We've been asked to supply a folding camera quadcopter to a big consumer electronics brand. It's for hikers and families who want pictures from the air and a drone that lives in a bag. They'll take 20,000 a year and reopen the price every year, so it has to be cheap to make and stay that way. No costly materials for show, please.

Take-off mass must stay under 250 g, because that is the legal class it's sold in. Anything that only protects it in the bag comes off before flight and doesn't count. Folded and packed, with its battery in, it goes into a pouch of 160 x 110 x 60 mm, and nothing in the bag may touch the lens. The brand's charger and data sheet are fixed: 7.4 V, 33 W in hover, and 16 minutes of hover with a fifth of the charge left. It carries nothing but its own 1080p camera, which the remote tilts from level to straight down. It needs GPS and live video, and it records on a normal microSD card (15 x 11 x 1 mm). Unfolding, swapping the battery and changing the card are all done by hand, without tools. The arms have to stay put at full throttle. It flies in dry weather and lands on flat, hard ground.

We're a plastics moulder with some small metalwork. Our toolroom builds moulds with two side slides at most, and final assembly is done by hand at benches, so keep the variety of screws and odd parts down.

The designer's answer:

**1. What the brief comes down to**

I plan on 230 g. Each rotor then carries 0.230 × 9.81 / 4 = 0.56 N in hover. For full throttle I take 1.33 N, about 2.4 times as much. On the longest arm, 75 mm, that lifts with 1.33 × 75 = 100 N mm at the fold. This is the load case for the hinges.

**2. Propellers: as large as the fold allows**

- The propellers are 120 mm across. Ideal hover power is T^1.5 / √(2ρA) = 2.6 W each, or 10.3 W in all. The 33 W budget therefore needs about 31% overall efficiency. The electronics may take 0.5 × 7.4 = 3.7 W of it, so motors and blades must reach 10.3 / 29.3 = 35%, which isn't shown yet.
- At the same efficiency, 90 mm propellers would need 33 × 120 / 90 = 44 W.
- Open, the motors stand 175 mm apart in front, 190 mm behind and 131 mm lengthwise. This leaves 11 mm between the front and rear discs.

**3. Folding: two storeys of arms**

- Fixed arms would make the drone 190 + 120 = 310 mm wide, so the arms fold through 118° about upright pins.
- The front arms (67 mm) fold back and the rear arms (75 mm) fold forward. Their pins are only 59 mm apart lengthwise, so on one level they would collide. Laid side by side, they would add an 18 mm motor on each flank: 96 + 36 = 132 mm, over the 110 mm limit.
- I stack them instead. The front arms sit high at the shoulders. The rear arms sit low, and their folded rotors pass close under the shoulders. The price is a 29 mm leg under each front motor.
- A one-piece propeller, turned lengthwise over a folded rear motor, would make the drone 173 mm long. Each blade therefore hangs on its own shoulder screw, folds along the arm and is flung open by the spin.

**4. Arms that stay open without a lock**

- Each arm root holds a coil spring, a sliding cam and a fixed cam, shut in by a headed 3 mm pin and an E-clip. The arm is a closed unit on the bench, and the shells carry none of the spring's axial force.
- The spring is wound from 1.0 mm wire. It has a rate of about 20.5 N/mm and is compressed by 2.0 mm at the stops, which gives 41 N. The cam's flank rises 2.0 mm per radian, so it presses the arm on its stop with about 83 N mm.
- Against thrust, 41 N on the rim of the 7 mm pin head holds 41 × 3.5 = 144 N mm. The load is 100, so even a spring that is a quarter too weak holds the arm, with 108. With the same coils and free length, 0.9 mm wire would give about 26 N and hold 91, which is too little. The price is a stiffer fold: about 105 N mm and some friction, or 2 N at the motor.
- The front roots are held between the two shells. The rear roots are held between lugs of the lower shell and a screwed pivot plate of glass-filled nylon.
- The arms are PC-ABS channels with 1.2 mm walls, open below for the wires and closed by a screwed cover.

**5. Motors**

- The rotors are driven directly by outrunners with a bought 14 x 4 mm stator of 2,700 rpm/V. Torque is 9.55 / 2700 = 3.5 mN m per ampere, so the 4 A limit gives 14 mN m against an estimated peak need of 13. That is under a tenth to spare on an estimate: thrust must be measured, and a shortfall needs a stator of fewer rpm per volt.
- The aluminium bell carries a glued-in magnet ring. Its shaft runs in two flanged 2 x 5 x 2.5 mm ball bearings.

**6. Battery and currents**

- Two 1.5 Ah cells in series give 11.1 Wh. With a fifth kept back, 8.9 / 33 = 0.27 h, or 16 minutes. Half as much capacity again would add about 28 g and bring the drone from about 250 to 278 g.
- The most the drone can draw is 4 × 4 + 0.5 = 16.5 A. The plug carries 21 A and the protection board 22 A.
- The pack slides in from the tail and is held by two latches with finger tabs.

**7. Camera: tilt, quiet and cover**

- A 1.7 g servo lies inside the head, on the tilt axis, with its output fixed in one cheek. A linkage would add play and parts. The head weighs about 6 g; even with its centre 10 mm off the axis it needs 0.6 N mm, and the servo is rated at 7.
- The other pivot is hollow and takes both leads, so they twist and don't sweep.
- The yoke hangs on four silicone dampers. I estimate 65 Hz for the camera on them, well below rotor speed.
- A smoked polycarbonate cover hooks into the hull and shields the lens in the bag.

**8. Boards, air and leads**

- A tray over the battery carries the main board and, on a shelf, the GPS module. The video module lies under the battery floor, with its card slot in the left side.
- Air enters by slots in the belly and leaves at the tail. Eight of the belly slots reach into its chamfered edges and stay open on the ground.
- Three wires run inside each arm, are gripped by a rubber clamp and enter the body with a loop for folding.
- The four small sockets on the main board have 3, 4, 5 and 6 ways, so no lead fits the wrong one.

**9. How the pieces are made at 20,000 a year**

- **Shells, arms and their covers:** injection-moulded, mostly 1.2 mm thick and drafted for the mould. The shells, top cover and belly plate are ABS, for its low weight; the arms and their covers are PC-ABS, for toughness. No mould has more than two slides.
- **Blades, yoke, pivot plate:** moulded in 30% glass-filled nylon, for stiffness in thin sections.
- **Cams:** nylon against acetal, greased.
- **Pins, shafts, blade screws:** cold headed. Bells and motor bases are turned.
- **Wire clamps and camera window:** die cut. The bezel is stamped.
- **Bought:** stators, magnet rings, bearings, servo, cells, camera, GPS and video modules, clips and screws.
- **Variety:** all four hinges use the same parts, each arm cover fits left and right, and 48 of the 65 bought screws are one size, 1.7 x 5.

**10. Assembly and service**

1. Build the motors, screw them to the arms, lead the wires out, close the covers, shut in the hinge parts and fit the blades.
2. Set the battery plug and the rear arms in the lower shell, and screw on the pivot plate.
3. Pull in the dampers, then fit the damper plate and the finished camera unit.
4. Screw in the tray and main board, and stand the light board in its forks.
5. Set the front arms, GPS and side pods, plug in the leads and close the top.
6. Fit the video module from below, plug it in and close the belly.
7. Slide in the battery, test, and fit the cover.

For service, four screws open the belly. Access to the main board also needs the battery out and the eight shell screws undone.

**11. Check against the brief**

- **Folded size:** met, about 145 x 96 x 51 mm for a pouch of 160 x 110 x 60, measured over the battery tabs and folded blades.
- **Under 250 g:** not yet met. The plan is 230 g, but the drawn volumes and the weights of the bought parts add up to about 243 g without the cover. That sum takes the main board bare and leaves out the wires. I put the board's copper, its components and the memory card at 5 g, and the wires at 3.4 g: 1.5 m to the motors at 1.6 g/m, and 1 g for the rest. The hinge springs are counted as solid tubes, 1.6 g too heavy. That makes 243 + 5 + 3.4 − 1.6 = 249.8 g, which leaves nothing for glue, solder and scatter. In PC-ABS, counted at 1.20 g/cm³ against 1.05 for ABS, the body's 42.6 cm³ would add 42.6 × 0.15 = 6.4 g and bring the drone to 256 g. A GPS patch 2 mm thick instead of 4 would save about 5.5 / 2 = 2.7 g and bring it to 247 g. That patch is not yet in the model and its reception has to be tested; it holds up release. First articles must be weighed before release, and there is no room for additions.
- **7.4 V:** met, 2 × 3.7 V. Whether the brand's charger fits the pack's six-blade socket must be asked.
- **33 W and 16 minutes:** to be tested. The time holds only if the power does, and at 250 g that takes 35% overall efficiency, not 31%, and 11.7 / 29.3 = 40% from motors and blades. If a thrust stand shows less, blades or motors must change.
- **Camera tilt:** met, 0 to 90°.
- **1080p, GPS, live video, microSD:** met by the bought modules. Radio range is to be tested.
- **No tools for arms, battery or card:** met: an arm takes about 2 N, the pack has finger tabs and the card is pushed to release it. The card comes out only with the left rear arm open, because the folded arm lies in front of its slot.
- **Arms stay put at full throttle:** to be tested. By calculation the hinges hold 144 N mm against a load of 100, which leaves room for the spring's scatter.
- **Lens protected:** met with the cover on; its wall stands almost 5 mm in front of the camera window.
- **Landing on flat, hard ground, in dry weather:** to be tested. It stands on its belly and front legs, and nothing is sealed.
- **Two slides at most, hand assembly:** met. The shells take two each: the lower for its wire windows, the upper for the light and the tail vents.
- **Cheap to make:** not costed; the parts list must be priced before release. No costly material is there for show: the only metal trim is the camera's aluminium ring, 0.3 mm thick.

Trade-offs, and points that stay open:

- The drone rests on its belly, with the rear feet 1.5 mm clear of the ground. That suits paving, but not long grass.
- I estimate that the arms ring at 90 to 150 Hz, close under hover speed, so vibration needs a flight test. If they resonate in hover, their walls or ribs must change.
- The remote's stop only switches the motor drivers off. Pulling the battery is the only true isolation, and its tabs lie in the 190 − 120 = 70 mm between the rear propellers, with about 13 mm for fingers on each side. The power button lies among the propellers too, so the motors also stop without a hand or the remote. Each driver has a watchdog that switches it off when the controller has been silent for 1 s; in flight the drone then falls. The brand has still to be asked about both hazards. When the remote has been silent for 3 s, the controller lands the drone where it is and switches the drivers off. Both ways of switching off are proved without blades before the first flight.
- The body is ABS, for its weight. It is about as stiff as PC-ABS but less tough, so the hinge lugs need a drop test, and must be thickened if they crack.

design.py (build123d, millimetres) builds the pieces and their assembly, and ends with product, the parts list, where each made piece names the folder of its shop programs. Its other words: bodies: what moves as one, the first standing still; joins: how the copies of a body hold; joints: a tree, each at 0 in the pose drawn; stops: copies that meet at the end of a range; followers: pushed along until they touch; springs: their two ends; cables: drawn only; order: each copy with the way it comes from, and how far; show: about six seconds of the product at work; limbs: a latch, tab or flap that bends as part of its piece; yearly: how many are made in a year; spec: the ratings, loads, sizes and flows of such a product; drives: what moves each axis; tools: tool points with their payload; balances: it walks, flies, swims or balances. Part 1 of 3:

FILE: design.py
"""Folding GPS camera quadcopter, drawn folded with its transport cover on. The nose points to -y; the drone's own left is +x."""
import functools
import math

from build123d import *


# ---- Mouldings and their screws
WALL = 1.2
THIN_WALL = 1.0
DRAFT = 1.0
PLAY = 0.15
COVE, THIN_COVE, RIB_COVE = WALL / 2, THIN_WALL / 2, WALL / 4  # radii of the inside corners between walls, and at the roots of ribs and bosses
SHUT_OFF = 3.5  # the lean of steel that shuts on steel
SCREW_D, SCREW_LENGTH, SCREW_HEAD_D, SCREW_HEAD_H = 1.7, 5, 3.2, 1.4  # thread-forming, for plastics
SMALL_SCREW_D, SMALL_SCREW_LENGTH = 1.4, 4
PILOT_D, PILOT_DEPTH, CLEAR_D, BOSS_D, WELL_D = 1.3, 4.8, 2.0, 3.5, 3.8

# ---- Body: half outlines are corners (x, y, radius) from the nose to the tail
SEAM_Z = 31.5
NOSE_Y, TAIL_Y, WAIST_X = -83, 58, 23
FRONT_PLAN = [(0, NOSE_Y, 100), (21.4, -79.6, 6.5), (24.3, -67.1, 2.2), (32.4, -64.7, 2.2), (35.8, -44, 30), (35.8, -30, 5)]
WAIST_CORNER = (WAIST_X, -24, 2)
TAIL_PLAN = [(WAIST_X, 46, 30), (21.8, TAIL_Y, 3)]
UPPER_DRAFT, HULL_DRAFT, EDGE_CHAMFER = 2.5, 3.4, 0.7
CROWN_Z, CROWN_Y, CROWN_R_ACROSS, CROWN_R_ALONG = 46.5, -15, 160, 700
DECK_Z, CHIN_Y, CHIN_SLOPE = 26.6, -67.5, 14
HULL_FRONT_Y, HULL_BOTTOM_Z, BULKHEAD_Y = -50, 4.6, -44.5
FLOOR_Z, CATCH_H, LEAD_NOTCH_X = 9, 0.65, 10
BAY_PLAN = [(14.3, -74.5, 1.5), (14.6, -61, 3), (20, -51, 1), (20, -46, 0)]
FAIRING_X, FAIRING_Y, FAIRING_Z = (21.7, 23.7, 24.7, 31), (-63, -53), 22.6
LIGHT_W, LIGHT_H, LIGHT_Z = 24, 2.1, 36.7
NOSE_SCREW = (19, -74)
SHOULDER_SCREW, POD_SCREW, TAIL_SCREW = (17.6, -37), (27, -59.8), (12, 51.5)  # a driver passes the folded rear arms
STOP_PEG, PEG_D, PEG_H = (31.3, -45.6), 2, 2.2  # pegs tie the front arms' stops to the lower shell, and locate the pivot plate
FLOOR_WINDOWS = [(-8.4, 8.4, -42.2, -27), (-9, 9, -14, 10), (-14.2, 14.2, 38, 54.2)]
PLUG_RIB_X, PLUG_RIB_FOOT = 10.6, (-34, 11.5)  # two gussets take the push of the battery into the floor and the bulkhead
LOCATOR_YS = (8, 35.5)
OUTLET_COUNT, OUTLET_ZS = 7, (34.6, 39.6)

# ---- Top cover: rows (y, height of the ridge, fall at the edge of the cap)
DOME_PLAN = [(0, -76.5, 50), (18.6, -73, 7), (21, -52, 60), (18, -15, 80), (17, 45, 6)]
DOME_ROWS = [(-79, 43.3, 1.5), (-72, 45.5, 3.5), (-64, 47.3, 4.7), (-52, 48.9, 5.8), (-35, 50, 6.7), (-10, 50, 7.2), (15, 48.7, 6), (34, 46.5, 4), (48, 44, 2)]
DOME_CAP_X, LEDGE_Z = 24, 42
DOME_LEAD_IN = 0.4  # on the rim, inside the recess, where it clears the cove
RECESS_PLAN = [*DOME_PLAN[:-1], (DOME_PLAN[-1][0], DOME_PLAN[-1][1] + 0.4, DOME_PLAN[-1][2])]  # longer at the tail, for the mark of the cover's gate
HATCH = (-14.5, 14.5, -52, 14)
DOME_SCREW_YS, DOME_PILOT_DEPTH = (-62, 28.5), 4.3
BUTTON_Y, BUTTON_D, BUTTON_FLANGE_D, BUTTON_STROKE = 20, 7, 9, 0.25
BUTTON_Z, BUTTON_LIFT = 45.6, 0.4  # it stands on the switch, and its flange has room to lift, so that no stack of tolerances holds the switch down
BUTTON_REST_Z, BUTTON_STEM_HOLE = 43.9, 3  # a collar on the upper shell keeps it in its guide while the shell is open

# ---- Pods, in the plane of their faces
POD_AT, POD_TURN, POD_DEPTH, POD_FLANGE = (28.1, -67.3, 34.9), 16, 3.9, 1.1
POD_FACE = [(-4.6, -5.9, 2), (5.8, -5.9, 2.4), (5.2, 4.3, 2.6), (-4.4, 6.1, 2)]
POD_CONE_D, POD_DISC_D, POD_RECESS, HATCH_PITCH, HATCH_RIB = 8.5, 7.5, 1.1, 1.45, (0.3, 0.18)

# ---- Belly plate, pivot plate, tray
BELLY_LEVELS = [(HULL_BOTTOM_Z, 0), (3.1, 0.25), (1, 1.95), (0.3, 2.8), (0, 4)]  # (z, inset)
BELLY_SEAM = 0.25
BELLY_SCREWS = [(17.4, -29.5), (17.4, 45)]
VENT_COUNT, VENT_PITCH, VENT_W, VENT_YS = 7, 3.4, 1.4, (-34, -8)
SIDE_VENT_XS, SIDE_VENT_YS = (16, 19.8), (-40, -36.6, -24, -20.6)  # these stay open while it stands on its belly
PIVOT_PLATE_Z, PIVOT_LUG_Z = 3.3, 1.8
PIVOT_SCREWS, PIVOT_PEG_X = [(17.6, 16.5), (17.6, 31)], 17.6
TRAY_Z, TRAY_YS, TRAY_X, TRAY_NOSE_X = 31, (-45, -27.5, 55), 16.9, 13.4
TRAY_LEGS = [(17.6, -24), (17.6, 39)]
TRAY_WINDOWS = [(-8, 8, -41, -17.5), (-12, 12, -11, 4), (-12, 12, 8, 23), (-12, 12, 27, 39)]
TRAY_BOSS_Z, ANTENNA_FIN_Y = 35, 52.4
SKIRT_H, SKIRT_KNEE_Y, SKIRT_TIP, SKIRT_TIP_H, SKIRT_TAPER = 6, -22, (8, -43), 1, 9  # the skirts guide the battery, then turn inward and carry the GPS shelf
SHELF_GUSSET = [(TRAY_NOSE_X - 1, TRAY_YS[1] + 1), (TRAY_NOSE_X - 1, -34.3), (TRAY_NOSE_X + 2.1, TRAY_YS[1] + 1)]  # roofs each skirt where it passes the shelf's root

# ---- Arms: along +x from the hinge, z from the underside
HINGE_X, FOLD = 30, 118
FRONT = dict(y=-34, z=29.8, length=67, height=11.9, seat=9.2, folded=87, way=-1, rise=(13, 23), facet=1.5, splay=1.5, disc=2.2)
REAR = dict(y=25, z=5.8, length=75, height=12.4, seat=7.7, folded=-88, way=1, rise=(12, 13.8), far_rise=25, facet=0.5, splay=6.5, disc=1.1)
ROOT_R, ROOT_Z, ROOT_TOP, ROOT_END, ARM_H, ARM_TIP_R = 5.5, 1.0, 10.2, 13, max(FRONT["height"], REAR["height"]), 4.6
SEAT_R, SEAT_DEPTH, SEAT_ROOM_R, SEAT_EDGE_R = 9.1, 3.3, 7.95, 0.7
WINDOW_S, WINDOW_Z = (2.3, 6), (3.5, 7.5)
REAR_STOP_S, REAR_STOP_H = (2, 7.3), 3.6  # the open rear arm bears on the lug above it and on the pivot plate below it
ARM_SEAM_FROM_TIP, ARM_SEAM_W, ARM_SEAM_DEPTH = 10.3, 0.3, 0.2
ARM_SCREW_S, ARM_SCREW_FROM_TIP, ARM_WELL_Z = 21, 23, 1.5
ARM_COVER_T, COVER_RAMP, COVER_GAP, GATE_FLAT_Y = 1.1, (ROOT_END + 1.1, ARM_SCREW_S - 3), 0.08, 7.2
LEG_SCREW, LEG_BOSS_Z = (5.7, 70), 1.3  # (radius, angle) from the motor: a screw on each side of the leg
DECK_POSTS = [(6.5, 28), (6.5, 150)]  # (radius, angle): they carry the landing load to the motor's deck
CLAMP_S, CLAMP_T, CLAMP_W, CLAMP_SQUEEZE, CLAMP_SLIT_Y, CLAMP_SLIT_W, CLAMP_SLIT_END = 10, 2.5, 8.4, 0.7, 2.5, 0.6, 1.5
CLAMP_ZS = (ROOT_Z + ARM_COVER_T, ROOT_TOP - WALL)
FOOT_ROWS = [(0.3, 2, 5.2, 5.4), (-1.2, 2.2, 4.4, 3.9), (-3.5, 2.4, 4, 3.6), (-4.3, 2.5, 3.1, 2.8)]  # (z, centre past the motor, half length, half width)
LEG_ROWS = [(0.3, 4.0, 3.4, 3.4), (-2, 4.4, 2.9, 3), (-28.4, 5.2, 1.8, 2.1), (-29, 5.2, 1.5, 1.8)]
PAD_D, PAD_H = 3, 0.8

# ---- Fold hinge: two greased face cams and a spring, shut into the arm's root by a headed pin and its clip, so that the shells bear none of the spring's force
PIN_D, PIN_Z, PIN_HEAD_D, PIN_HEAD_H, PIN_PLAY = 3, -3.1, 7, 1.2, 0.05
PAD_Z, SHIM_T, SHIM_D, SHIM_BORE = 0.7, 0.5, 7, 3.2  # 41 N on the head's rim hold the arm square against 144 N mm, and full thrust gives 100
PIN_HEAD_Z, PIN_BORE = ROOT_TOP + SHIM_T, PIN_D + PIN_PLAY
PIN_GROOVE_D, PIN_CLIP_D, PIN_CLIP_T = 2.3, 6, 0.6  # DIN 6799
CAM_D, CAM_BORE, CAM_Z, CAM_T, CAM_LIFT = 7, 7, -1.4, 1.2, 1.5
CAM_ROWS = [(55, 0), (22, 1.17), (2, CAM_LIFT)]  # (half angle, height) of a lobe: from its crest at mid-fold it slopes gently, and over the last 15 degrees it presses the arm on its stop with 83 N mm
CAM_EAR_R, CAM_EAR_W, CAM_EAR_H, CAM_SLEEVE_D, CAM_SLEEVE_H = 4.4, 1.8, 1.8, 4.5, 2
CAM_FLAT = 2.9  # a flat between the fixed cam's lobes keeps the gate's vestige off the socket
CAM_REST = CAM_ROWS[1][1] * (2 * CAM_ROWS[0][0] - FOLD / 2) / (CAM_ROWS[0][0] - CAM_ROWS[1][0]) - CAM_LIFT  # the flanks would drive the arm 8 degrees past either stop, which takes up all backlash
SLIDER_Z, PIN_CLIP_Z = CAM_Z + CAM_T + CAM_LIFT + CAM_REST, CAM_Z - PIN_CLIP_T
SPRING_WIRE, SPRING_D, SPRING_COILS, SPRING_FREE = 1.0, 6.8, 2.5, 8.4
SPRING_Z, SPRING_TOP = SLIDER_Z + THIN_WALL, ROOT_TOP - WALL
SPRING_FITTED = SPRING_TOP - SPRING_Z

# ---- Motor, 9 teeth and 12 magnets: z from the face that it is screwed to
BASE_D, BASE_T, STATOR_SEAT_D, TUBE_D, TUBE_Z, TUBE_EDGE = 15.6, 2, 8, 6.5, 7.3, 0.15
MOTOR_PCD, MOTOR_SCREW_D, MOTOR_SCREW_LENGTH, WIRE_HOLE_D = 11, 1.6, 3, 2.6
STATOR_D, STATOR_Z, STATOR_H, TEETH, MAGNETS, AIR_GAP, END_TURNS = 14, 3, 4, 9, 12, 0.3, 0.65
TOOTH_W = 1.2
BELL_D, BELL_Z, BELL_H, BELL_TOP_T, BELL_BORE, BELL_STEP_BORE, BELL_EDGE = 18, 3.8, 6.6, 2.2, 17, 16.2, 0.3
MAGNET_Z, MAGNET_H, LEAD_IN = 3.6, 3.8, 0.2
MAGNET_T, MAGNET_GAP = 0.5, 1  # the rest of the ring, out to the bell's skirt, is steel that carries their flux
BELL_VENT_R, BELL_VENT_W, BELL_VENT_ARC = 5.4, 2.5, 70
BEARING_BORE, BEARING_D, BEARING_W, BEARING_FLANGE_D, BEARING_FLANGE_T = 2, 5, 2.5, 6.2, 0.6  # MF52ZZ
SHAFT_D, SHAFT_HEAD_D, SHAFT_END_Z, CLIP_GROOVE_D, CLIP_T = 2, 3, -2.0, 1.5, 0.4  # DIN 6799 groove
SHAFT_PRESS, BEARING_SEAT_D = 0.03, BEARING_D - 0.01
SHAFT_HEAD_Z, BELL_TOP = TUBE_Z + BEARING_FLANGE_T, BELL_Z + BELL_H
CLIP_Z = -BEARING_FLANGE_T - 0.1 - CLIP_T

# ---- Blades: rows (along, leading edge, trailing edge, height of each, thickness)
BLADE_PIVOT_R, BLADE_ROOT_D, BLADE_ROOT_H, BLADE_END_PLAY, BLADE_CAMBER = 4.5, 5.3, 3.8, 0.2, 0.035
BLADE_FOIL = [(0.04, 0.62), (0.14, 0.92), (0.34, 1), (0.54, 0.99), (0.7, 0.96)]  # (share of the chord, share of the thickness) from the round nose
BLADE_TAIL, BLADE_TAIL_RUN, BLADE_TAIL_ROOT = 0.25, 1.4, 0.88  # the trailing edge thins to 0.25, over the longest run that the mould fills
BLADE_ROWS = [(1.7, 1.6, -1.6, 2.8, 2.0, 1.5), (5, 2.6, -4.2, 3.2, 1.1, 1.4), (10, 3.7, -8.4, 3.6, 0.0, 1.25), (16, 4.2, -9.3, 3.7, -0.1, 1.15),
              (28, 4.1, -8, 3.75, 1.0, 1.1), (42, 3.4, -5.6, 3.85, 2.3, 1.0), (51, 2.4, -3.8, 3.9, 3.05, 0.92), (54.2, 1.4, -2.7, 3.85, 3.35, 0.86), (55.5, 0.3, -1.5, 3.75, 3.55, 0.75)]
BLADE_SWING = (202, 231)  # the outer and the inner blade, until each meets the other
THREAD_RELIEF_D, THREAD_RELIEF_H = 1.9, 0.5  # clears the run-out of the blade screw's thread
SHOULDER_D, BLADE_BORE, BLADE_THREAD_D, BLADE_THREAD_LENGTH, BLADE_HEAD_H, BLADE_KEY = 3, 3.2, 1.6, BELL_TOP_T - 0.1, 0.7, 1.5
THREAD_PITCH = 0.35  # M1.6, on the blade and the motor screws

# ---- Camera: x along the tilt axis, the lens toward -y
TILT_AT, TILT_RANGE = (0, -59.5, 14.6), 90
HEAD_FACE = [(10.9, -9.7, 5.2), (12, 0, 40), (10.9, 9.7, 5.2)]
HEAD_FRONT, HEAD_BACK_R, BEZEL_INSET, BEZEL_W, BEZEL_T, CAMERA_WINDOW_T = 10, 11.9, 0.9, 0.5, 0.3, 0.5
LENS_D, LENS_HOLE_D, LENS_HOLDER, SENSOR_BOARD = 6.5, 7.4, (8.5, 4), (-8, 4.25, 0.8)  # holder (side, depth); board (x from, x to, thickness)
HEAD_SCREWS = [(5.6, 6.2), (-5.6, -6.2)]
CHEEK_R, CHEEK_IN, CHEEK_SEAM, CHEEK_OUT, CHEEK_CHAMFER = 10.3, 11.9, 13.0, 18.2, 0.9
CHEEK_PLAN = [(-CHEEK_R, -CHEEK_R, CHEEK_R - 0.1), (CHEEK_R, -CHEEK_R, 7), (CHEEK_R - 0.3, CHEEK_R, 1.5), (-CHEEK_R, CHEEK_R, CHEEK_R - 0.1)]
CHEEK_SCREWS, CHEEK_BOSS_X = [(5.5, 6.9), (1, -6.9)], 16
BRIDGE_Y, BRIDGE_Z, POST_X, POST_Y, POST_D = (8.8, 13.2), 8.9, 8.6, 11, 3.2
BRIDGE_TOP = CHEEK_R - 0.1
PIVOT_D, PIVOT_BORE, PIVOT_END_X = 5, 3, 10.2
SERVO_L, SERVO_W, SERVO_XS, SERVO_TOWER_X = 13.5, 6.2, (-6.5, 7), 8.3  # it lies in the head, on the tilt axis, and its output is fast in the left cheek
SPLINE_D, SPLINE_ROOT_D, SPLINE_TEETH, SPLINE_XS = 3, 2.6, 12, (8.5, 10.7)
DAMPERS, DAMPER_SEAT_Z, DAMPER_PLATE_Z = [(17.8, -66), (25.8, -48.3)], 29.8, 34
DAMPER_D, DAMPER_NECK_D, DAMPER_BUTTON_D, DAMPER_BUTTON_H = 4.8, 2.8, 3.8, 0.9
DAMPER_WAIST_D = 1.5  # the camera rings at about 65 Hz on four, well under the rotors' 170
DAMPER_TAIL_D, DAMPER_TAIL_H = 1.4, 3.4  # its collar pushes the lower button through the shell, and the tail draws the upper one through the plate

# ---- Transport cover: levels (z, half width, y of the front, y of the corner, corner radius)
COVER_LEVELS = [(30, 23.05, -76.9, -73.6, 5), (21.8, 22.9, -76.8, -73.5, 5), (2.7, 22.5, -76.4, -73.2, 5), (0, 18, -75.2, -72.4, 3.4)]
COVER_GRIP_X, COVER_GRIP_Z, COVER_GRIP_DEPTH = 15.3, 19, 0.25
COVER_HOOK_Z, COVER_HOOK_T, COVER_BARB, COVER_BARB_ANGLE, COVER_TRAVEL = (16, 22), 1.3, 0.65, 55, 30  # the two hooks go on with 5 N and come off with 11
COVER_LIP_Z, COVER_LIP_Y, COVER_POST_X = (5.4, 11), -45.6, 18.65  # a lip on each side slides into the hull

# ---- Battery
BATTERY_X, BATTERY_YS, BATTERY_ZS = 15.4, (-18.6, 57.2), (FLOOR_Z, 21.5, 30.7)
CELL, CELL_Y, CELL_END_PLAY, PROTECTION_Y = (28, 64, 8.6), -9.8, 0.6, -12.8
CELL_PAD, CELL_PAD_T, CELL_PAD_YS = (-11, 11, -2.5, 2.5), 3.5, (CELL_Y + 4, CELL_Y + CELL[1] - 4)  # a pad at each end, squeezed by a third; between them the cells may swell by 2.3 (13%)
WELD_W, WELD_H, WELD_SINK = 0.44, 0.4, 0.2  # the lid is drawn resting on the case's energy director; the weld melts it into the lid's groove, and closes the seam by 0.2
LATCH_X, LATCH_YS, LATCH_ZS, LATCH_T, LATCH_BARB, LATCH_CATCH_Y = 18.2, (42.6, 63.2), (BATTERY_ZS[1], 30.1), 1.6, 0.8, 55.9
LATCH_PRESS, LATCH_GRIP_X, LATCH_RIBS, LATCH_RIB_PITCH = 5.5, 21.4, 3, 1.1
PLUG_W, PLUG_H, PLUG_BLADES, PLUG_PITCH = 16, 4.4, 6, 2.5
PLUG_WALL_Y, PLUG_DEPTH = BATTERY_YS[0] - 0.05 - THIN_WALL, 6.4

# ---- Boards and modules
BOARD_X, BOARD_YS, BOARD_Z, BOARD_T, BOARD_R, BOARD_HOLE_D = 20, (-28, 47), 35, 1.0, 2, 2.2
BOARD_SCREWS = [(15, -16), (15, 43)]
PHASE_X, PHASE_PITCH, MOTOR_SOCKET, FRONT_PHASE_Y, REAR_PHASE_Y = 18.2, 1.7, (5, 8.2, 1.8), -5, 22  # the wires leave the sockets at PHASE_X
SUPPLY_X, SUPPLY_Y, SUPPLY_HOLE_D = 3.6, -19.6, 1.5
SOCKETS = {"Servo socket": (-15.2, 3), "GPS socket": (5.6, 6), "Video socket": (15, 4), "Light socket": (-4.2, 5)}  # (x, ways); JST SH, 1 mm pitch; no two have the same number of ways, so each lead fits only its own
SOCKET_H, SOCKET_L = 2.9, 4.3
SWITCH_W, SWITCH_H, PLUNGER_D, PLUNGER_H = 4.2, 1.6, 2, 0.9
LED_BOARD, LED_BOARD_Y, LED_BOARD_Z, LED_LEAD_X, LED_LEAD_PITCH, LED_HOLE_D = (31, 8, 1.0), -76.3, 36.4, -4.2, 1.9, 0.8
LED_FORK_XS = (11.4, 12.8)
GPS_BOARD, GPS_Y, GPS_Z, GPS_POST_X, GPS_POST_DYS, GPS_PATCH = (27, 22, 0.8), -37, 41, 11.3, (-5.8, 2.2), (18, 4)  # the rear posts leave the plugs a straight way into the main board's sockets
VIDEO_BOARD, VIDEO_Y, VIDEO_Z, VIDEO_SCREWS = (28.6, 38.6, 0.8), -18.3, 5, [(11.8, -24.6), (-11.8, -24.6)]
VIDEO_RESTS = [(11.8, -2), (-11.8, -2)]
VIDEO_SOCKETS, VIDEO_SOCKET_YS, VIDEO_SOCKET_H = {"camera": (-7, -3), "supply": (-2, 4), "antenna": (5, 7.5)}, (-37.2, -34), 1.8  # on its underside, plugged while the belly is off
CARD_Y, CARD_HOLDER_X, CARD_HOLDER, CARD_NOTCH_W = -11.5, 20.3, (15.2, 14, 1.4), 15.6  # a push-push holder for microSD, 15 x 11 x 1; the card ends flush with the left side
CARD_SCOOP_W, CARD_SCOOP_Z = 11, 3.2  # for a fingernail
ANTENNA, RADIO_SOCKET = (16, 6, 0.3), (-11, 37.2)
PHASE_WIRE_D, SUPPLY_WIRE_D, LEAD_D, FINE_WIRE_D = 0.8, 1.8, 1.0, 0.6


# ---- Features that the mouldings share
def slope(angle):
    return math.tan(math.radians(angle))


def whole(half):
    """The corners of a half outline and their mirror images."""
    return [*half, *((-c[0], *c[1:]) for c in half[::-1] if c[0])]


def oblong(x0, x1, y0, y1, r=0.0):
    return [(x0, y0, r), (x1, y0, r), (x1, y1, r), (x0, y1, r)]


def rim(corners, z=0.0, inset=0.0):
    """The closed outline through corners (x, y, radius) at height z, moved inward by inset."""
    points = [Vector(c[0], c[1], z) for c in corners]
    way = math.copysign(1, sum(a.X * b.Y - b.X * a.Y for a, b in zip(points, points[1:] + points[:1])))
    ends = []
    for k, (point, corner) in enumerate(zip(points, corners)):
        a, b = (point - points[k - 1]).normalized(), (points[(k + 1) % len(points)] - point).normalized()
        point += Vector(-a.Y - b.Y, a.X + b.X) * (way * inset / (1 + a.dot(b)))
        half_turn = math.acos(max(-1, min(1, a.dot(b)))) / 2
        r = max(corner[2] - inset * math.copysign(1, a.cross(b).Z * way), 0.2) if len(corner) > 2 and corner[2] else 0
        run = r * math.tan(half_turn)
        ends.append((point - a * run, r and point + (b - a).normalized() * (r / math.cos(half_turn) - r), point + b * run))
    edges = []
    for (start, middle, end), following in zip(ends, ends[1:] + ends[:1]):
        if middle != 0:
            edges.append(Edge.make_three_point_arc(start, middle, end))
        if (following[0] - end).length > 1e-5:
            edges.append(Edge.make_line(end, following[0]))
    return Wire(edges)


def ruled(*outlines):
    return Solid.make_loft(list(outlines), ruled=True)


def stepped(corners, *levels):
    """A body on one outline through levels (z, inset): draft and chamfers."""
    return ruled(*(rim(corners, z, inset) for z, inset in levels))


def drafted(corners, root, tip, draft=DRAFT, inset=0.0):
    """A wall, pad or pocket that has the outline at z = root and narrows toward z = tip."""
    return stepped(corners, (root, inset), (tip, inset + abs(tip - root) * slope(draft)))


def prism(corners, z0, z1, inset=0.0):
    return Solid.extrude(Face(rim(corners, z0, inset)), (0, 0, z1 - z0))


def profile(corners, x0, x1):
    """An outline in (y, z), extruded along x."""
    return prism(corners, x0, x1).transform_shape(Plane.YZ.reverse_transform)


def post(x, y, root, tip, d, draft=0.6):
    """A round boss or cored hole: d across at z = tip, wider toward z = root."""
    at = Plane((x, y, root), z_dir=(0, 0, math.copysign(1, tip - root)))
    height = abs(tip - root)
    return Solid.make_cone(d / 2 + height * slope(draft), d / 2, height, at) if draft else Solid.make_cylinder(d / 2, height, at)


def bore(x, y, z0, z1, d):
    return post(x, y, z0, z1, d, 0)


def pilot(x, y, mouth, way, depth=PILOT_DEPTH, d=PILOT_D):
    return post(x, y, mouth - way * 0.1, mouth + way * depth, d - 0.06, 0.8)


def turned(*points):
    """The outline (r, z), revolved about z."""
    return Solid.revolve(Face(Wire.make_polygon([(r, 0, z) for r, z in points])), 360, Axis.Z)


def placed(plane, *shapes):
    return [s.transform_shape(plane.reverse_transform) for s in shapes]


def both(*shapes):
    """Features of the left side, and their mirror images."""
    return [*shapes, *(s.mirror(Plane.YZ) for s in shapes)]


def pairs(*points):
    return [(side * x, y) for x, y in points for side in (1, -1)]


def join(*shapes):
    add(list(shapes))


def cut(*shapes):
    add(list(shapes), mode=Mode.SUBTRACT)


def coved(room, way, r=COVE):
    """A room whose walls run into its roof (way 1) or its floor (way -1) with a radius."""
    return room.fillet(r, room.faces().sort_by(Axis.Z)[-1 if way > 0 else 0].edges()).solid()


def inside_corners(part, among):
    """Those of these edges of the part in which two faces meet in a sharp inside corner."""
    sides = {edge: [] for edge in among}
    for face in part.faces():
        for edge in face.edges():
            if edge in sides:
                sides[edge].append((face.normal_at(edge @ 0.5), edge % 0.5))
    return [edge for edge, ((a, along), *others) in sides.items() if any(a.cross(b).dot(along) < -0.6 for b, _ in others)]


def upright(edge):
    return abs((edge % 0.5).Z) > 0.9


def lengthwise(edge):
    return abs((edge % 0.5).Y) > 0.9


def rooted(r, *shapes, where=lambda edge: True):
    """Joins ribs or bosses, and rounds the inside corners at their roots."""
    join(*shapes)
    corners = inside_corners(solid(), edges(Select.LAST).filter_by(where))
    fillet([edge for edge in corners if any(shape.distance_to(edge @ 0.5) < 0.001 for shape in shapes)], r)


def polar(r, angle):
    return r * math.cos(math.radians(angle)), r * math.sin(math.radians(angle))


def flank(arm, opened, side, s, off=0.0):
    """A point on the side of the left arm at its underside, s from the hinge; side 1 lies counter-clockwise."""
    angle = arm["folded"] + arm["way"] * FOLD * opened
    (ax, ay), (bx, by) = polar(s, angle), polar(side * (ROOT_R - (ROOT_R - ARM_TIP_R) * s / arm["length"] + off), angle + 90)
    return HINGE_X + ax + bx, arm["y"] + ay + by


def mid_fold(arm):
    return arm["folded"] + arm["way"] * FOLD / 2


def cam_seat(arm):
    """The pocket for the fixed cam and the clip, the slots that key the cam's ears, and the hole for the pin; each has a lead-in."""
    top, floor, cam = (arm["z"] + z for z in (PAD_Z, PIN_CLIP_Z - 0.1, CAM_Z - 0.1))
    r, pin = CAM_D / 2 + 0.1, PIN_BORE / 2
    slots = ruled(*(rim(oblong(-CAM_EAR_R - 0.1, CAM_EAR_R + 0.1, -w, w), z) for z, w in ((top + 0.1, CAM_EAR_W / 2 + 0.6), (cam + CAM_T, CAM_EAR_W / 2 + 0.03), (cam, CAM_EAR_W / 2 + 0.02))))
    pocket = turned((0, top + 0.1), (r + 0.3, top + 0.1), (r + 0.05, top - 0.4), (r, floor), (pin + 0.25, floor), (pin, floor - 0.25), (pin, floor - 2.5), (0, floor - 2.5))
    return placed(Plane((HINGE_X, arm["y"], 0), x_dir=(*polar(1, mid_fold(arm)), 0)), slots, pocket)


def head_seat(arm):
    """The socket in which the lug above an arm holds the head of its pin."""
    z, r = arm["z"] + PIN_HEAD_Z, (PIN_HEAD_D + PIN_PLAY) / 2
    return turned((0, z - 0.1), (r + 0.35, z - 0.1), (r + 0.01, z + 0.25), (r, z + PIN_HEAD_H + 0.05), (0, z + PIN_HEAD_H + 0.05)).translate((HINGE_X, arm["y"], 0))


def peg(x, y, root, way):
    r = PEG_D / 2
    return turned((0, root - way * 0.2), (r, root - way * 0.2), (r - 0.02, root + way * (PEG_H - 0.4)), (r - 0.3, root + way * PEG_H), (0, root + way * PEG_H)).translate((x, y, 0))


# ---- Body
BODY_PLAN = whole([*FRONT_PLAN, WAIST_CORNER, *TAIL_PLAN])
DECK_PLAN = whole([*FRONT_PLAN, (2 * WAIST_X - FRONT_PLAN[-1][0], 2 * WAIST_CORNER[1] - FRONT_PLAN[-1][1], 0)])
POD_PLANE = Plane(POD_AT, x_dir=(*polar(1, POD_TURN), 0), z_dir=(*polar(1, POD_TURN - 90), 0))
NOSE_PLANE = Plane((0, 0, LIGHT_Z), x_dir=(1, 0, 0), z_dir=(0, -1, 0))
LIGHT_SLOT = oblong(-LIGHT_W / 2, LIGHT_W / 2, -LIGHT_H / 2, LIGHT_H / 2, LIGHT_H / 2)
LIGHT_FLANGE = oblong(-LIGHT_W / 2 - 1.2, LIGHT_W / 2 + 1.2, -LIGHT_H / 2 - 1.2, LIGHT_H / 2 + 1.2, 1)
FRONT_LUG_Z, REAR_LUG_Z = (arm["z"] + PIN_HEAD_Z for arm in (FRONT, REAR))


def upper_sides(inset, z0=SEAM_Z):
    return stepped(BODY_PLAN, *((z, inset + (z - SEAM_Z) * slope(UPPER_DRAFT)) for z in (z0, CROWN_Z + 1)))


def arch(half, y, top, fall, base):
    """A section across the body: an arc that falls from its top to upright sides."""
    ends = [(half, y, top - fall), (half, y, base), (-half, y, base), (-half, y, top - fall)]
    return Wire([Edge.make_three_point_arc(ends[-1], (0, y, top), ends[0]), *Wire.make_polygon(ends, close=False).edges()])


def sag(run, radius):
    return radius - math.sqrt(radius ** 2 - run ** 2)


@functools.cache
def upper_body(inset=0.0):
    """The upper shell's outside; with an inset, the room in it."""
    with BuildPart() as body:
        add(Solid.make_loft([arch(45, CROWN_Y + run, CROWN_Z - inset - sag(run, CROWN_R_ALONG), sag(45, CROWN_R_ACROSS), 10) for run in (-80, 0, 80)]))
        add(upper_sides(inset, SEAM_Z - bool(inset)), mode=Mode.INTERSECT)
        if not inset:
            chamfer(body.faces().sort_by(Axis.Z)[-1].edges(), EDGE_CHAMFER)
    return body.part.solid()


def front_arm_sweep(off=0.0):
    """What the left front arm sweeps between its two stops."""
    return [(HINGE_X - 2, FRONT["y"]), flank(FRONT, 1, -1, 0, off), flank(FRONT, 1, -1, 18, off), (48, FRONT["y"] + 14), flank(FRONT, 0, 1, 18, off), flank(FRONT, 0, 1, 0, off)]


def upper_arm_notch():
    return stepped(front_arm_sweep(0.02), *((z, (z - FRONT["z"]) * slope(DRAFT)) for z in (SEAM_Z - 1, FRONT_LUG_Z)))


def lower_arm_notch():
    return drafted(front_arm_sweep(PLAY + 0.06), SEAM_Z + 1, FRONT["z"] - 0.3)


def front_stop(off):
    return [flank(FRONT, 1, -1, s, off + t) for s, t in ((0.5, 0), (13, 0), (13, WALL + 0.5), (0.5, WALL + 0.5))]


def hinge_web():
    """A wall from the screw to the peg, past the front of the arm's root."""
    (x0, y0), (x1, y1), (x, y) = SHOULDER_SCREW, STOP_PEG, flank(FRONT, 1, -1, -1, 0.3)
    return [(x0, y0 + 0.7), (x, y), (x1 + 0.7, y1 + 3), (x1 + 0.7, y1), (x1 - 0.9, y1), (x - 0.6, y - 1.4), (x0, y0 - 0.8)]


def pod_window():
    return placed(POD_PLANE, prism(POD_FACE, -POD_DEPTH - 0.05, 4, -PLAY))[0]


def pod_backing(root, tip):
    at = Plane((*POD_AT[:2], 0), x_dir=POD_PLANE.x_dir)
    return placed(at, drafted(oblong(-3.4, 2, POD_DEPTH + 0.05, POD_DEPTH + 0.05 + WALL), root, tip, 0.6))[0]


def light_slot():
    return placed(NOSE_PLANE, prism(LIGHT_SLOT, 78.6, 110, -0.12))[0]


def tail_vents():
    """The outlet for the air that comes in by the belly and passes the boards."""
    xs = [(k - (OUTLET_COUNT - 1) / 2) * VENT_PITCH for k in range(OUTLET_COUNT)]
    return placed(Plane.XZ, *(prism(oblong(x - VENT_W / 2, x + VENT_W / 2, *OUTLET_ZS, VENT_W / 2), 2.2 - TAIL_Y, -TAIL_Y - 3) for x in xs))


def dome_recess(grow=0.0):
    return drafted(whole(RECESS_PLAN), CROWN_Z + 1, LEDGE_Z - grow, inset=-PLAY - 0.1 - grow)


def make_upper_shell():
    above, screws = CROWN_Z + 1, pairs(NOSE_SCREW, SHOULDER_SCREW, POD_SCREW)
    with BuildPart() as inside:  # the room under the roof, less the bosses and ribs that hang from it
        add(coved(upper_body(WALL), 1, THIN_COVE))
        cut(dome_recess(WALL))
        fillet(inside.edges(Select.NEW), THIN_COVE)
        cut(*(post(x, y, above, SEAM_Z, BOSS_D) for x, y in screws), *(post(x, y, above, TRAY_BOSS_Z, BOSS_D) for x, y in pairs(TAIL_SCREW)))
        cut(*both(post(NOSE_SCREW[0] + 1.5, NOSE_SCREW[1] - 0.5, above, SEAM_Z + 0.3, BOSS_D - 0.4), post(*STOP_PEG, above, SEAM_Z, PEG_D + 0.8), post(HINGE_X, FRONT["y"], above, FRONT_LUG_Z, PIN_HEAD_D + 3.6)))
        cut(*both(drafted(front_stop(-0.4), above, SEAM_Z), pod_backing(above, 36)))
        cut(*both(drafted(hinge_web(), above, SEAM_Z + 0.3, 0.6)))
        cut(*both(drafted(oblong(LED_BOARD[0] / 2 - 1.7, LED_BOARD[0] / 2 - 0.6, NOSE_Y, LED_BOARD_Y + 1), above, LED_BOARD_Z + LED_BOARD[1] / 2 + 0.15, 0.6)))  # keeps the light board down
    with BuildPart() as shell:
        add(upper_body())
        cut(inside.part)
        cut(coved(dome_recess(), -1, THIN_COVE), prism(oblong(*HATCH, 3), LEDGE_Z - 3, LEDGE_Z + 1))
        cut(*both(upper_arm_notch(), pod_window()))
        cut(light_slot(), *tail_vents())
        join(*both(peg(*STOP_PEG, SEAM_Z, -1)), post(0, BUTTON_Y, LEDGE_Z - 0.2, BUTTON_REST_Z, BUTTON_FLANGE_D - 0.4).cut(post(0, BUTTON_Y, above, LEDGE_Z, BUTTON_FLANGE_D - 2.4)).solid())
        cut(*(pilot(x, y, SEAM_Z, 1, 7) for x, y in screws), *(pilot(x, y, TRAY_BOSS_Z, 1) for x, y in pairs(TAIL_SCREW)))
        cut(*(bore(0, y, LEDGE_Z - 3, LEDGE_Z + 1, CLEAR_D) for y in DOME_SCREW_YS), bore(0, BUTTON_Y, LEDGE_Z - 3, LEDGE_Z + 1, BUTTON_STEM_HOLE))
        cut(*both(head_seat(FRONT)))
    return shell.part


@functools.cache
def dome_body(inset=0.0):
    """The top cover's outside; with an inset, the room under it."""
    with BuildPart() as body:
        add(Solid.make_loft([arch(DOME_CAP_X, y, top - inset, fall, 36) for y, top, fall in DOME_ROWS]))
        add(drafted(whole(DOME_PLAN), LEDGE_Z - bool(inset), LEDGE_Z + 10, 3, inset), mode=Mode.INTERSECT)
    return body.part.solid()


def make_top_cover():
    with BuildPart() as inside:
        join(*(post(0, y, LEDGE_Z + 10, LEDGE_Z, BOSS_D) for y in DOME_SCREW_YS))
        join(post(0, BUTTON_Y, LEDGE_Z + 10, BUTTON_Z + BUTTON_LIFT, BUTTON_D + 2.4))
        add(dome_body(THIN_WALL / 2), mode=Mode.INTERSECT)
    with BuildPart() as cover:
        add(dome_body())
        chamfer(cover.faces().sort_by(Axis.Z)[0].edges(), DOME_LEAD_IN)
        cut(coved(dome_body(THIN_WALL + 0.05), 1, THIN_COVE))
        rooted(RIB_COVE, inside.part)
        cut(*(pilot(0, y, LEDGE_Z, 1, DOME_PILOT_DEPTH) for y in DOME_SCREW_YS), bore(0, BUTTON_Y, LEDGE_Z, LEDGE_Z + 10, BUTTON_D + 0.4))
    return cover.part


def make_power_button():
    stem_z, top = BOARD_Z + BOARD_T + SWITCH_H + PLUNGER_H - BUTTON_Z, 2.8
    with BuildPart() as button:
        add(turned((0, stem_z), (1.1, stem_z), (1.25, top - THIN_WALL), (BUTTON_D / 2 - THIN_WALL, top - THIN_WALL), (BUTTON_D / 2 - THIN_WALL + 0.05, -THIN_WALL), (BUTTON_FLANGE_D / 2, -THIN_WALL),
                   (BUTTON_FLANGE_D / 2, 0), (BUTTON_D / 2, 0), (BUTTON_D / 2 - 0.05, top - 0.3), (BUTTON_D / 2 - 0.35, top), (0, top)))
    return button.part


def hull_x(z):
    return WAIST_X - (SEAM_Z - z) * slope(HULL_DRAFT)


def lean(z):
    """How far the cross walls of the hull lean at height z."""
    return (SEAM_Z - z) * slope(0.7)


def catch_x(z):
    """The edge of the rib on the hull's wall that a hook of the transport cover catches behind."""
    return hull_x(COVER_HOOK_Z[0]) - WALL - CATCH_H + lean(COVER_HOOK_Z[0]) - lean(z)


def hull_plan(z, front):
    inset = WAIST_X - hull_x(z)
    return whole([(hull_x(z), front + lean(z), 0), *((x - inset, y - inset * (y == TAIL_Y), r) for x, y, r in TAIL_PLAN)])


def hull_body(z0, z1, front, inset=0.0):
    return ruled(*(rim(hull_plan(z, front - inset), z, inset) for z in (z0, z1)))


def under_chin(lift=0.0):
    """All that lies under the chin and the shoulders."""
    return profile([(-95, 0), (-10, 0), (-10, DECK_Z + lift), (CHIN_Y, DECK_Z + lift, 12), (-95, DECK_Z + lift + (CHIN_Y + 95) * slope(CHIN_SLOPE))], -50, 50)


@functools.cache
def deck_body(inset=0.0):
    """Chin and shoulders of the lower shell; with an inset, the room over them."""
    with BuildPart() as body:
        add(stepped(DECK_PLAN, *((z, inset + (SEAM_Z - z) * slope(1.5)) for z in (DECK_Z - 1, SEAM_Z + bool(inset)))))
        cut(under_chin(inset))
        if not inset:
            under = body.faces().filter_by(lambda f: f.normal_at().Z < -0.9)
            chamfer([e for e in under.edges() if sum(any(e.is_same(o) for o in f.edges()) for f in under) == 1 and e.center().Y < WAIST_CORNER[1] + 4], EDGE_CHAMFER)
    return body.part.solid()


def deck_room():
    """The room over chin and shoulders, coved along its floor."""
    room = deck_body(WALL)
    floor = room.faces().filter_by(lambda f: f.normal_at().Z < -0.9)
    return room.fillet(THIN_COVE, [e for e in floor.edges() if sum(any(e.is_same(o) for o in f.edges()) for f in floor) == 1]).solid()


def bay_room():
    """The camera bay between the hull's side walls; before their edges its faces lean, for the core that shuts on the cavity there."""
    def plan(z):
        x, y, reach = hull_x(z) - WALL, HULL_FRONT_Y + lean(z), 1 + (z - HULL_BOTTOM_Z) * slope(SHUT_OFF + 0.7)
        return rim(whole([(x - reach * slope(35), y - reach), (x, y), (x, BULKHEAD_Y - lean(z), THIN_COVE)]), z)
    return ruled(plan(HULL_BOTTOM_Z - 1), plan(SEAM_Z + 1))


def battery_mouth(grow=0.0):
    x, latch = BATTERY_X + 0.25 + grow, LATCH_X + 0.2 + grow
    outline = whole([(x, FLOOR_Z - grow), (x + 0.2, LATCH_ZS[0] - 0.3 - grow), (latch, LATCH_ZS[0] - 0.3 - grow), (latch + 0.12, SEAM_Z + 1)])
    return placed(Plane.XZ, prism(outline, -TAIL_Y + 4, -TAIL_Y - 1))[0]


def rear_wire_window():
    return profile(oblong(REAR["y"] - 7.6, REAR["y"] + 1, REAR["z"] + WINDOW_Z[0], REAR["z"] + WINDOW_Z[1], 1), WAIST_X - 3.2, WAIST_X + 25)


def shell_wells(grow=0.0):
    """The wells for the shell screws and the dampers' buttons."""
    return [*(post(x, y, DECK_Z - 1, SEAM_Z - WALL + grow, WELL_D - 0.1 + 1.7 * grow, 1) for x, y in pairs(NOSE_SCREW, POD_SCREW)),
            *(post(x, y, FLOOR_Z - WALL - 0.2, SEAM_Z - WALL + grow, SCREW_HEAD_D + 0.3 + 1.7 * grow) for x, y in pairs(SHOULDER_SCREW)),
            *(post(x, y, FAIRING_Z - 1, DAMPER_SEAT_Z - WALL + grow, DAMPER_BUTTON_D + 0.4 + 1.7 * grow, 1) for x, y in pairs(*DAMPERS))]


def wall_boss(x, y, top, d=BOSS_D):
    """A screw boss on the floor, tied to the side wall."""
    def plan(z):
        r, wall = d / 2 + (top - z) * slope(0.6), hull_x(z) - WALL / 2
        return rim([(x - r, y - r, r), (wall, y - r), (wall, y + r), (x - r, y + r, r)], z)
    return ruled(plan(FLOOR_Z - 0.5), plan(top))


def rear_stop(off):
    """The nose that the open rear arm bears on; the folded front leg passes behind it."""
    near, far = (flank(REAR, 1, 1, s, off) for s in REAR_STOP_S)
    return [near, far, (far[0] - 0.7, far[1] + 1.3), (near[0], far[1] + 1.3)]


def plug_wall():
    """The cross wall that carries the battery plug, from side to side, and its gussets."""
    top, (foot_y, foot_z), low = BATTERY_ZS[1] + PLUG_H / 2, PLUG_RIB_FOOT, FLOOR_Z + 5
    outline = whole([(hull_x(FLOOR_Z) - WALL / 2, FLOOR_Z - 0.5), (hull_x(low) - WALL / 2, low), (PLUG_RIB_X + 5, low), (PLUG_RIB_X + 1, top)])
    wall = drafted(oblong(-30, 30, PLUG_WALL_Y - WALL - 0.3, PLUG_WALL_Y), FLOOR_Z - 0.5, top + 0.1, 0.6) & placed(Plane.XZ, prism(outline, 10, 30))[0]
    side_view = [(BULKHEAD_Y + 0.5, 0), (PLUG_WALL_Y - 0.5, 0), (PLUG_WALL_Y - 0.5, top - 0.2), (PLUG_WALL_Y - 2, top - 0.2), (foot_y, foot_z), (BULKHEAD_Y + 0.5, foot_z)]
    gusset = drafted(oblong(PLUG_RIB_X - 0.65, PLUG_RIB_X + 0.65, -50, 0), FLOOR_Z - 0.5, top, 0.6) & profile(side_view, 0, 20)
    return wall.solid(), *both(gusset.solid())

def light_board_fork():
    """It holds the light board upright while the shells are open."""
    front, back, rest = LED_BOARD_Y - LED_BOARD[2] - 0.03, LED_BOARD_Y + 0.03, LED_BOARD_Z - LED_BOARD[1] / 2
    side_view = [(front - 1.1, 28), (back + 1.3, 28), (back + 1.1, rest + 4), (back + 0.3, rest + 4), (back + 0.03, rest + 3), (back, rest), (front, rest), (front - 0.02, rest + 1.8), (front - 1.03, rest + 1.8)]
    return (profile(side_view, 0, 20) & drafted(oblong(*LED_FORK_XS, -90, -70), 28, rest + 5, 0.6)).cut(under_chin(WALL / 2), prism(whole(BAY_PLAN), 20, 40)).solid()


def make_lower_shell():
    y, floor_under, plate_top = REAR["y"], FLOOR_Z - WALL, REAR["z"] + PAD_Z
    stop_off = 0.02 - (REAR_LUG_Z - REAR["z"]) * slope(DRAFT)
    with BuildPart() as on_deck:
        join(*(post(x, yy, DECK_Z, SEAM_Z, WELL_D + 2, 1) for x, yy in pairs(NOSE_SCREW, POD_SCREW)), *both(post(*STOP_PEG, DECK_Z, SEAM_Z, PEG_D + 2.2)))
        join(*(post(x, yy, DECK_Z, DAMPER_SEAT_Z, DAMPER_BUTTON_D + 2.4, 1) for x, yy in pairs(*DAMPERS)))
        join(*both(drafted(front_stop(PLAY + 0.1), DECK_Z, SEAM_Z), pod_backing(DECK_Z, SEAM_Z)))
        add(deck_body(WALL / 2), mode=Mode.INTERSECT)
    with BuildPart() as shell:
        add(deck_body())
        rooted(COVE, hull_body(HULL_BOTTOM_Z, SEAM_Z, HULL_FRONT_Y), where=lambda edge: lengthwise(edge) and edge.center().Z < DECK_Z + 0.1)
        fairing = [(FAIRING_Y[0], DECK_Z + 0.5), (FAIRING_Y[0], DECK_Z), (FAIRING_Y[1], FAIRING_Z, 3), (HULL_FRONT_Y + 2.5, FAIRING_Z, 1), (HULL_FRONT_Y + 3.5, DECK_Z + 0.5)]
        side = whole([(FAIRING_X[3], DECK_Z + 1), (FAIRING_X[3], DECK_Z + 0.1), (FAIRING_X[2], DECK_Z - 0.7, 1.5), (FAIRING_X[1], FAIRING_Z - 0.1, 1.6)])
        join(*both((profile(fairing, FAIRING_X[0], FAIRING_X[3] + 2) & placed(Plane.XZ, prism(side, 40, 70))[0]).solid()))
        cut(deck_room(), coved(hull_body(FLOOR_Z, SEAM_Z + 1, BULKHEAD_Y + WALL, WALL), -1))
        add(on_deck.part)
        cut(bay_room(), prism(whole(BAY_PLAN), DECK_Z - 1, SEAM_Z + 1), battery_mouth())
        cut(coved(drafted(hull_plan(HULL_BOTTOM_Z, BULKHEAD_Y), HULL_BOTTOM_Z - 0.1, floor_under, inset=WALL), 1))
        cut(drafted(oblong(CARD_HOLDER_X - 0.8, WAIST_X + 2, CARD_Y - CARD_NOTCH_W / 2, CARD_Y + CARD_NOTCH_W / 2), HULL_BOTTOM_Z - 0.1, floor_under - 0.1, 3))  # for the memory card
        # front hinges
        cut(*both(lower_arm_notch(), pod_window()))
        join(*both(post(HINGE_X, FRONT["y"], DECK_Z + WALL / 2, FRONT["z"] + PAD_Z, 2 * ROOT_R - 0.1)))
        cut(*both(*cam_seat(FRONT), post(*STOP_PEG, SEAM_Z + 0.1, SEAM_Z - PEG_H - 0.5, PEG_D + 0.03)))
        # rear hinges: a lug with a rib on it, and a stop under each end
        lug = [(WAIST_X - 1.4, y - 11.2), (25, y - 11), (HINGE_X + ROOT_R, y - 4, 5), (HINGE_X + ROOT_R, y + 5, 4), (33.2, y + 9.8, 0.5), (WAIST_X - 1.4, y + 10.3)]
        lug_top = placed(Plane.XZ, prism([(20, REAR_LUG_Z), (37, REAR_LUG_Z), (37, REAR_LUG_Z + 1.5), (20, REAR_LUG_Z + 2.4)], 0, -50))[0]
        rooted(COVE, *both((prism(lug, REAR_LUG_Z - 1, REAR_LUG_Z + 4) & lug_top).solid()))
        closed_stop = [(WAIST_X - 2, y - 8.8), flank(REAR, 0, -1, 8.7, stop_off), flank(REAR, 0, -1, 10.2, stop_off), (WAIST_X - 2, y - 10.4)]
        nose = rear_stop(stop_off)
        open_stop = [(WAIST_X - 2, y + 8.2), (nose[0][0] - 1.5, y + 8.2), *nose[:3], (WAIST_X - 2, nose[3][1])]
        rooted(RIB_COVE, *both(drafted(closed_stop, REAR_LUG_Z, REAR["z"] + ROOT_Z + 0.2), drafted(open_stop, REAR_LUG_Z, REAR_LUG_Z - REAR_STOP_H - 1)),
               where=lambda edge: not upright(edge) and abs(edge.center().X) < HINGE_X + 2 or abs(edge.center().X) < WAIST_X)
        join(*both(ruled(*placed(Plane.YZ, *(rim(oblong(y - w, y + w, REAR_LUG_Z + 0.5, REAR_LUG_Z + h, 0.8), x) for x, w, h in ((WAIST_X - 1, 4.9, 3.2), (HINGE_X + 3, 4.4, 2.45), (HINGE_X + 4.8, 2.4, 1.9)))))))
        cut(*both(head_seat(REAR)))
        cut(bore(PIVOT_PEG_X, y, 0, FLOOR_Z + 1, PEG_D + 0.05), prism(oblong(-PIVOT_PEG_X - 1.3, -PIVOT_PEG_X + 1.3, y - PEG_D / 2 - 0.03, y + PEG_D / 2 + 0.03, 0.9), 0, FLOOR_Z + 1))
        cut(prism(oblong(-30, 30, y - ROOT_R - PLAY, y + ROOT_R + PLAY), HULL_BOTTOM_Z - 1, plate_top))
        # battery bay: plug wall, bosses and locating ribs
        wall, *gussets = plug_wall()
        rooted(THIN_COVE, wall)
        rooted(RIB_COVE, *gussets, where=lambda edge: edge.center().Z < BATTERY_ZS[1])
        cut(drafted(oblong(-PLUG_W / 2 - 0.2, PLUG_W / 2 + 0.2, PLUG_WALL_Y - 3, PLUG_WALL_Y + 1), SEAM_Z - 6, BATTERY_ZS[1] - PLUG_H / 2))
        rooted(RIB_COVE, *both(*(wall_boss(x, yy, FLOOR_Z + 3.4) for x, yy in (*PIVOT_SCREWS, *BELLY_SCREWS))))
        rooted(RIB_COVE, *both(*(ruled(*(rim(oblong(hull_x(z) - WALL - 1, hull_x(z) - WALL / 2, yy - t, yy + t), z) for z, t in ((FLOOR_Z - 0.5, 0.7), (SEAM_Z, 0.48)))) for yy in LOCATOR_YS)))
        join(*both(*(prism(oblong(WAIST_X - WALL - 1, WAIST_X - WALL - PLAY, yy - 0.48, yy + 0.48), SEAM_Z, SEAM_Z + 1.2) for yy in LOCATOR_YS)))
        join(*(post(x, yy, FLOOR_Z - 0.5, plate_top, BOSS_D) for x, yy in pairs(*PIVOT_SCREWS)))
        rooted(RIB_COVE, *(prism(oblong(-x, x, yy - WALL / 2, yy + WALL / 2), FLOOR_Z - 0.5, plate_top) for x, yy in PIVOT_SCREWS))
        join(*(post(x, yy, FLOOR_Z - 0.5, z, BOSS_D) for x, yy in VIDEO_SCREWS for z in (VIDEO_Z + VIDEO_BOARD[2], FLOOR_Z + 2.6)))
        join(*(post(x, yy, FLOOR_Z - 0.5, VIDEO_Z + VIDEO_BOARD[2], 1.8) for x, yy in VIDEO_RESTS))
        rooted(RIB_COVE, *both(wall_boss(*SHOULDER_SCREW, SEAM_Z, SCREW_HEAD_D + 2.3)))
        join(*both(light_board_fork()))
        cut(*(prism(oblong(*window, 2), floor_under - 0.5, FLOOR_Z + 0.5) for window in FLOOR_WINDOWS))
        cut(*both(ruled(*(rim(oblong(LEAD_NOTCH_X + lean(z), catch_x(z), BULKHEAD_Y - 2, BULKHEAD_Y + 2.5), z) for z in (TILT_AT[2] - 2.5, SEAM_Z)))))  # for the camera's leads and the cover's hooks
        cut(*shell_wells(), *both(rear_wire_window()))
        cut(*(bore(x, yy, DECK_Z, SEAM_Z + 1, CLEAR_D) for x, yy in pairs(NOSE_SCREW, SHOULDER_SCREW, POD_SCREW)), *(bore(x, yy, DECK_Z, SEAM_Z, DAMPER_NECK_D) for x, yy in pairs(*DAMPERS)))
        cut(*(bore(x, yy, floor_under - 1, FLOOR_Z + 1, CLEAR_D) for x, yy in pairs(*TRAY_LEGS)))
        cut(*(pilot(x, yy, plate_top, 1) for x, yy in pairs(*PIVOT_SCREWS)), *(pilot(x, yy, floor_under, 1, 5) for x, yy in pairs(*BELLY_SCREWS)))
        cut(*(pilot(x, yy, VIDEO_Z + VIDEO_BOARD[2], 1) for x, yy in VIDEO_SCREWS))
    return shell.part


def belly_body(inset=0.0):
    """The belly plate's outside; with an inset, the room in it, which is open to the front."""
    plan = [(x, y - 12 * (y < 0), r and r + 2) for x, y, r in hull_plan(HULL_BOTTOM_Z, HULL_FRONT_Y)]
    levels = [(z + inset * (0.5 if z > 1 else 1) + (z == HULL_BOTTOM_Z) * inset, step + inset * (1 if z > 1 else 0.6)) for z, step in BELLY_LEVELS]
    seam = [] if inset else [(HULL_BOTTOM_Z, BELLY_SEAM), (HULL_BOTTOM_Z - BELLY_SEAM, 0)]
    return stepped(plan, *seam, *levels[bool(seam):])


def belly_wells(grow=0.0):
    return [post(x, y, -1, FLOOR_Z - 2 * WALL - 0.4 + grow, SCREW_HEAD_D + 0.3 + grow, 0.6) for x, y in pairs(*BELLY_SCREWS)]


def pivot_plate_notch():
    return drafted(oblong(-30, 30, REAR["y"] - ROOT_R - 0.25, REAR["y"] + ROOT_R + 0.25), HULL_BOTTOM_Z + 1, PIVOT_PLATE_Z - PLAY, 3)


def card_scoop():
    return drafted(oblong(CARD_HOLDER_X - 1.5, 30, CARD_Y - CARD_SCOOP_W / 2, CARD_Y + CARD_SCOOP_W / 2), HULL_BOTTOM_Z + 0.1, CARD_SCOOP_Z, 30)


def make_belly_plate():
    with BuildPart() as plate:
        add(belly_body())
        cut(belly_body(WALL))
        cut(prism(oblong(-30, 30, -70, HULL_FRONT_Y + lean(HULL_BOTTOM_Z)), -1, 10))
        rooted(COVE, (drafted(oblong(-25, 25, BULKHEAD_Y - 0.3, BULKHEAD_Y + 1), 0, HULL_BOTTOM_Z) & belly_body(WALL / 2)).solid())
        cut(pivot_plate_notch(), card_scoop())
        outside = prism(oblong(-30, 30, -70, 70), -1, HULL_BOTTOM_Z - 1) - belly_body(WALL / 2)
        bosses = [post(x, y, 0, FLOOR_Z - WALL, SCREW_HEAD_D + 2.1) for x, y in pairs(*BELLY_SCREWS)]  # their chamfers clear the coves under the hull's floor
        join(*(boss.chamfer(COVE, None, boss.faces().sort_by(Axis.Z)[-1].edges()).cut(outside).solid() for boss in bosses))
        cut(*belly_wells(), *(bore(x, y, 0, FLOOR_Z, CLEAR_D) for x, y in pairs(*BELLY_SCREWS)))
        with BuildSketch(Plane.XY.offset(-1)):
            with Locations((0, sum(VENT_YS) / 2)), GridLocations(VENT_PITCH, 1, VENT_COUNT, 1):
                SlotOverall(VENT_YS[1] - VENT_YS[0], VENT_W, rotation=90)
            with Locations(*pairs(*((sum(SIDE_VENT_XS) / 2, y) for y in SIDE_VENT_YS))):
                SlotOverall(SIDE_VENT_XS[1] - SIDE_VENT_XS[0], VENT_W)
        extrude(amount=HULL_BOTTOM_Z + 1, mode=Mode.SUBTRACT)
    return plate.part


def pivot_plate_plan():
    y, ear = REAR["y"], hull_x(HULL_BOTTOM_Z) - WALL - 0.5
    y0, y1 = PIVOT_SCREWS[0][1] - 2.9, PIVOT_SCREWS[1][1] + 2.9
    return whole([(10, y - ROOT_R, 2), (14, y0, 1), (ear, y0, 1.5), (ear, y - ROOT_R, 0), (HINGE_X + ROOT_R, y - ROOT_R, ROOT_R),
                  (HINGE_X + ROOT_R, y + ROOT_R, ROOT_R), (ear, y + ROOT_R, 0), (ear, y1, 1.5), (14, y1, 1), (10, y + ROOT_R, 2)])


def make_pivot_plate():
    y, top = REAR["y"], REAR["z"] + PAD_Z
    with BuildPart() as plate:
        add(drafted(pivot_plate_plan(), top, PIVOT_PLATE_Z))
        join(*both(turned((0, PIVOT_PLATE_Z + 0.2), (ROOT_R - 0.1, PIVOT_PLATE_Z + 0.2), (ROOT_R - 0.1, PIVOT_PLATE_Z), (ROOT_R - 1.6, PIVOT_LUG_Z), (0, PIVOT_LUG_Z)).translate((HINGE_X, y, 0))))
        nose = rear_stop(0.02 - ROOT_Z * slope(DRAFT))
        join(*both(drafted([(nose[0][0] - 3.5, y + ROOT_R - 0.5), (HINGE_X + 4.4, y + 2.5), *nose[1:]], top, top - 2.2), drafted(nose, top, top + REAR_STOP_H), peg(PIVOT_PEG_X, y, top, 1)))
        cut(*(drafted(oblong(-13.5, 13.5, y + dy - 1.6, y + dy + 1.6, 1), PIVOT_PLATE_Z - 0.1, top - 1.4) for dy in (-2.3, 2.3)))
        cut(*both(*cam_seat(REAR)))
        cut(*(post(x, yy, PIVOT_PLATE_Z - 0.1, top - WALL - 0.4, SCREW_HEAD_D + 0.3) for x, yy in pairs(*PIVOT_SCREWS)), *(bore(x, yy, 0, top + 1, CLEAR_D) for x, yy in pairs(*PIVOT_SCREWS)))
        cut(*both(*(drafted(oblong(x, x + 2.4, yy - 1.4, yy + 1.4), PIVOT_PLATE_Z - 0.1, top - WALL - 0.4) for x, yy in PIVOT_SCREWS)))  # the wells are open to the side
    return plate.part


def tray_wells(grow=0.0):
    return [post(x, y, TRAY_Z - 0.1, TRAY_BOSS_Z - WALL + grow, WELL_D + 1.7 * grow, 1) for x, y in pairs(TAIL_SCREW)]
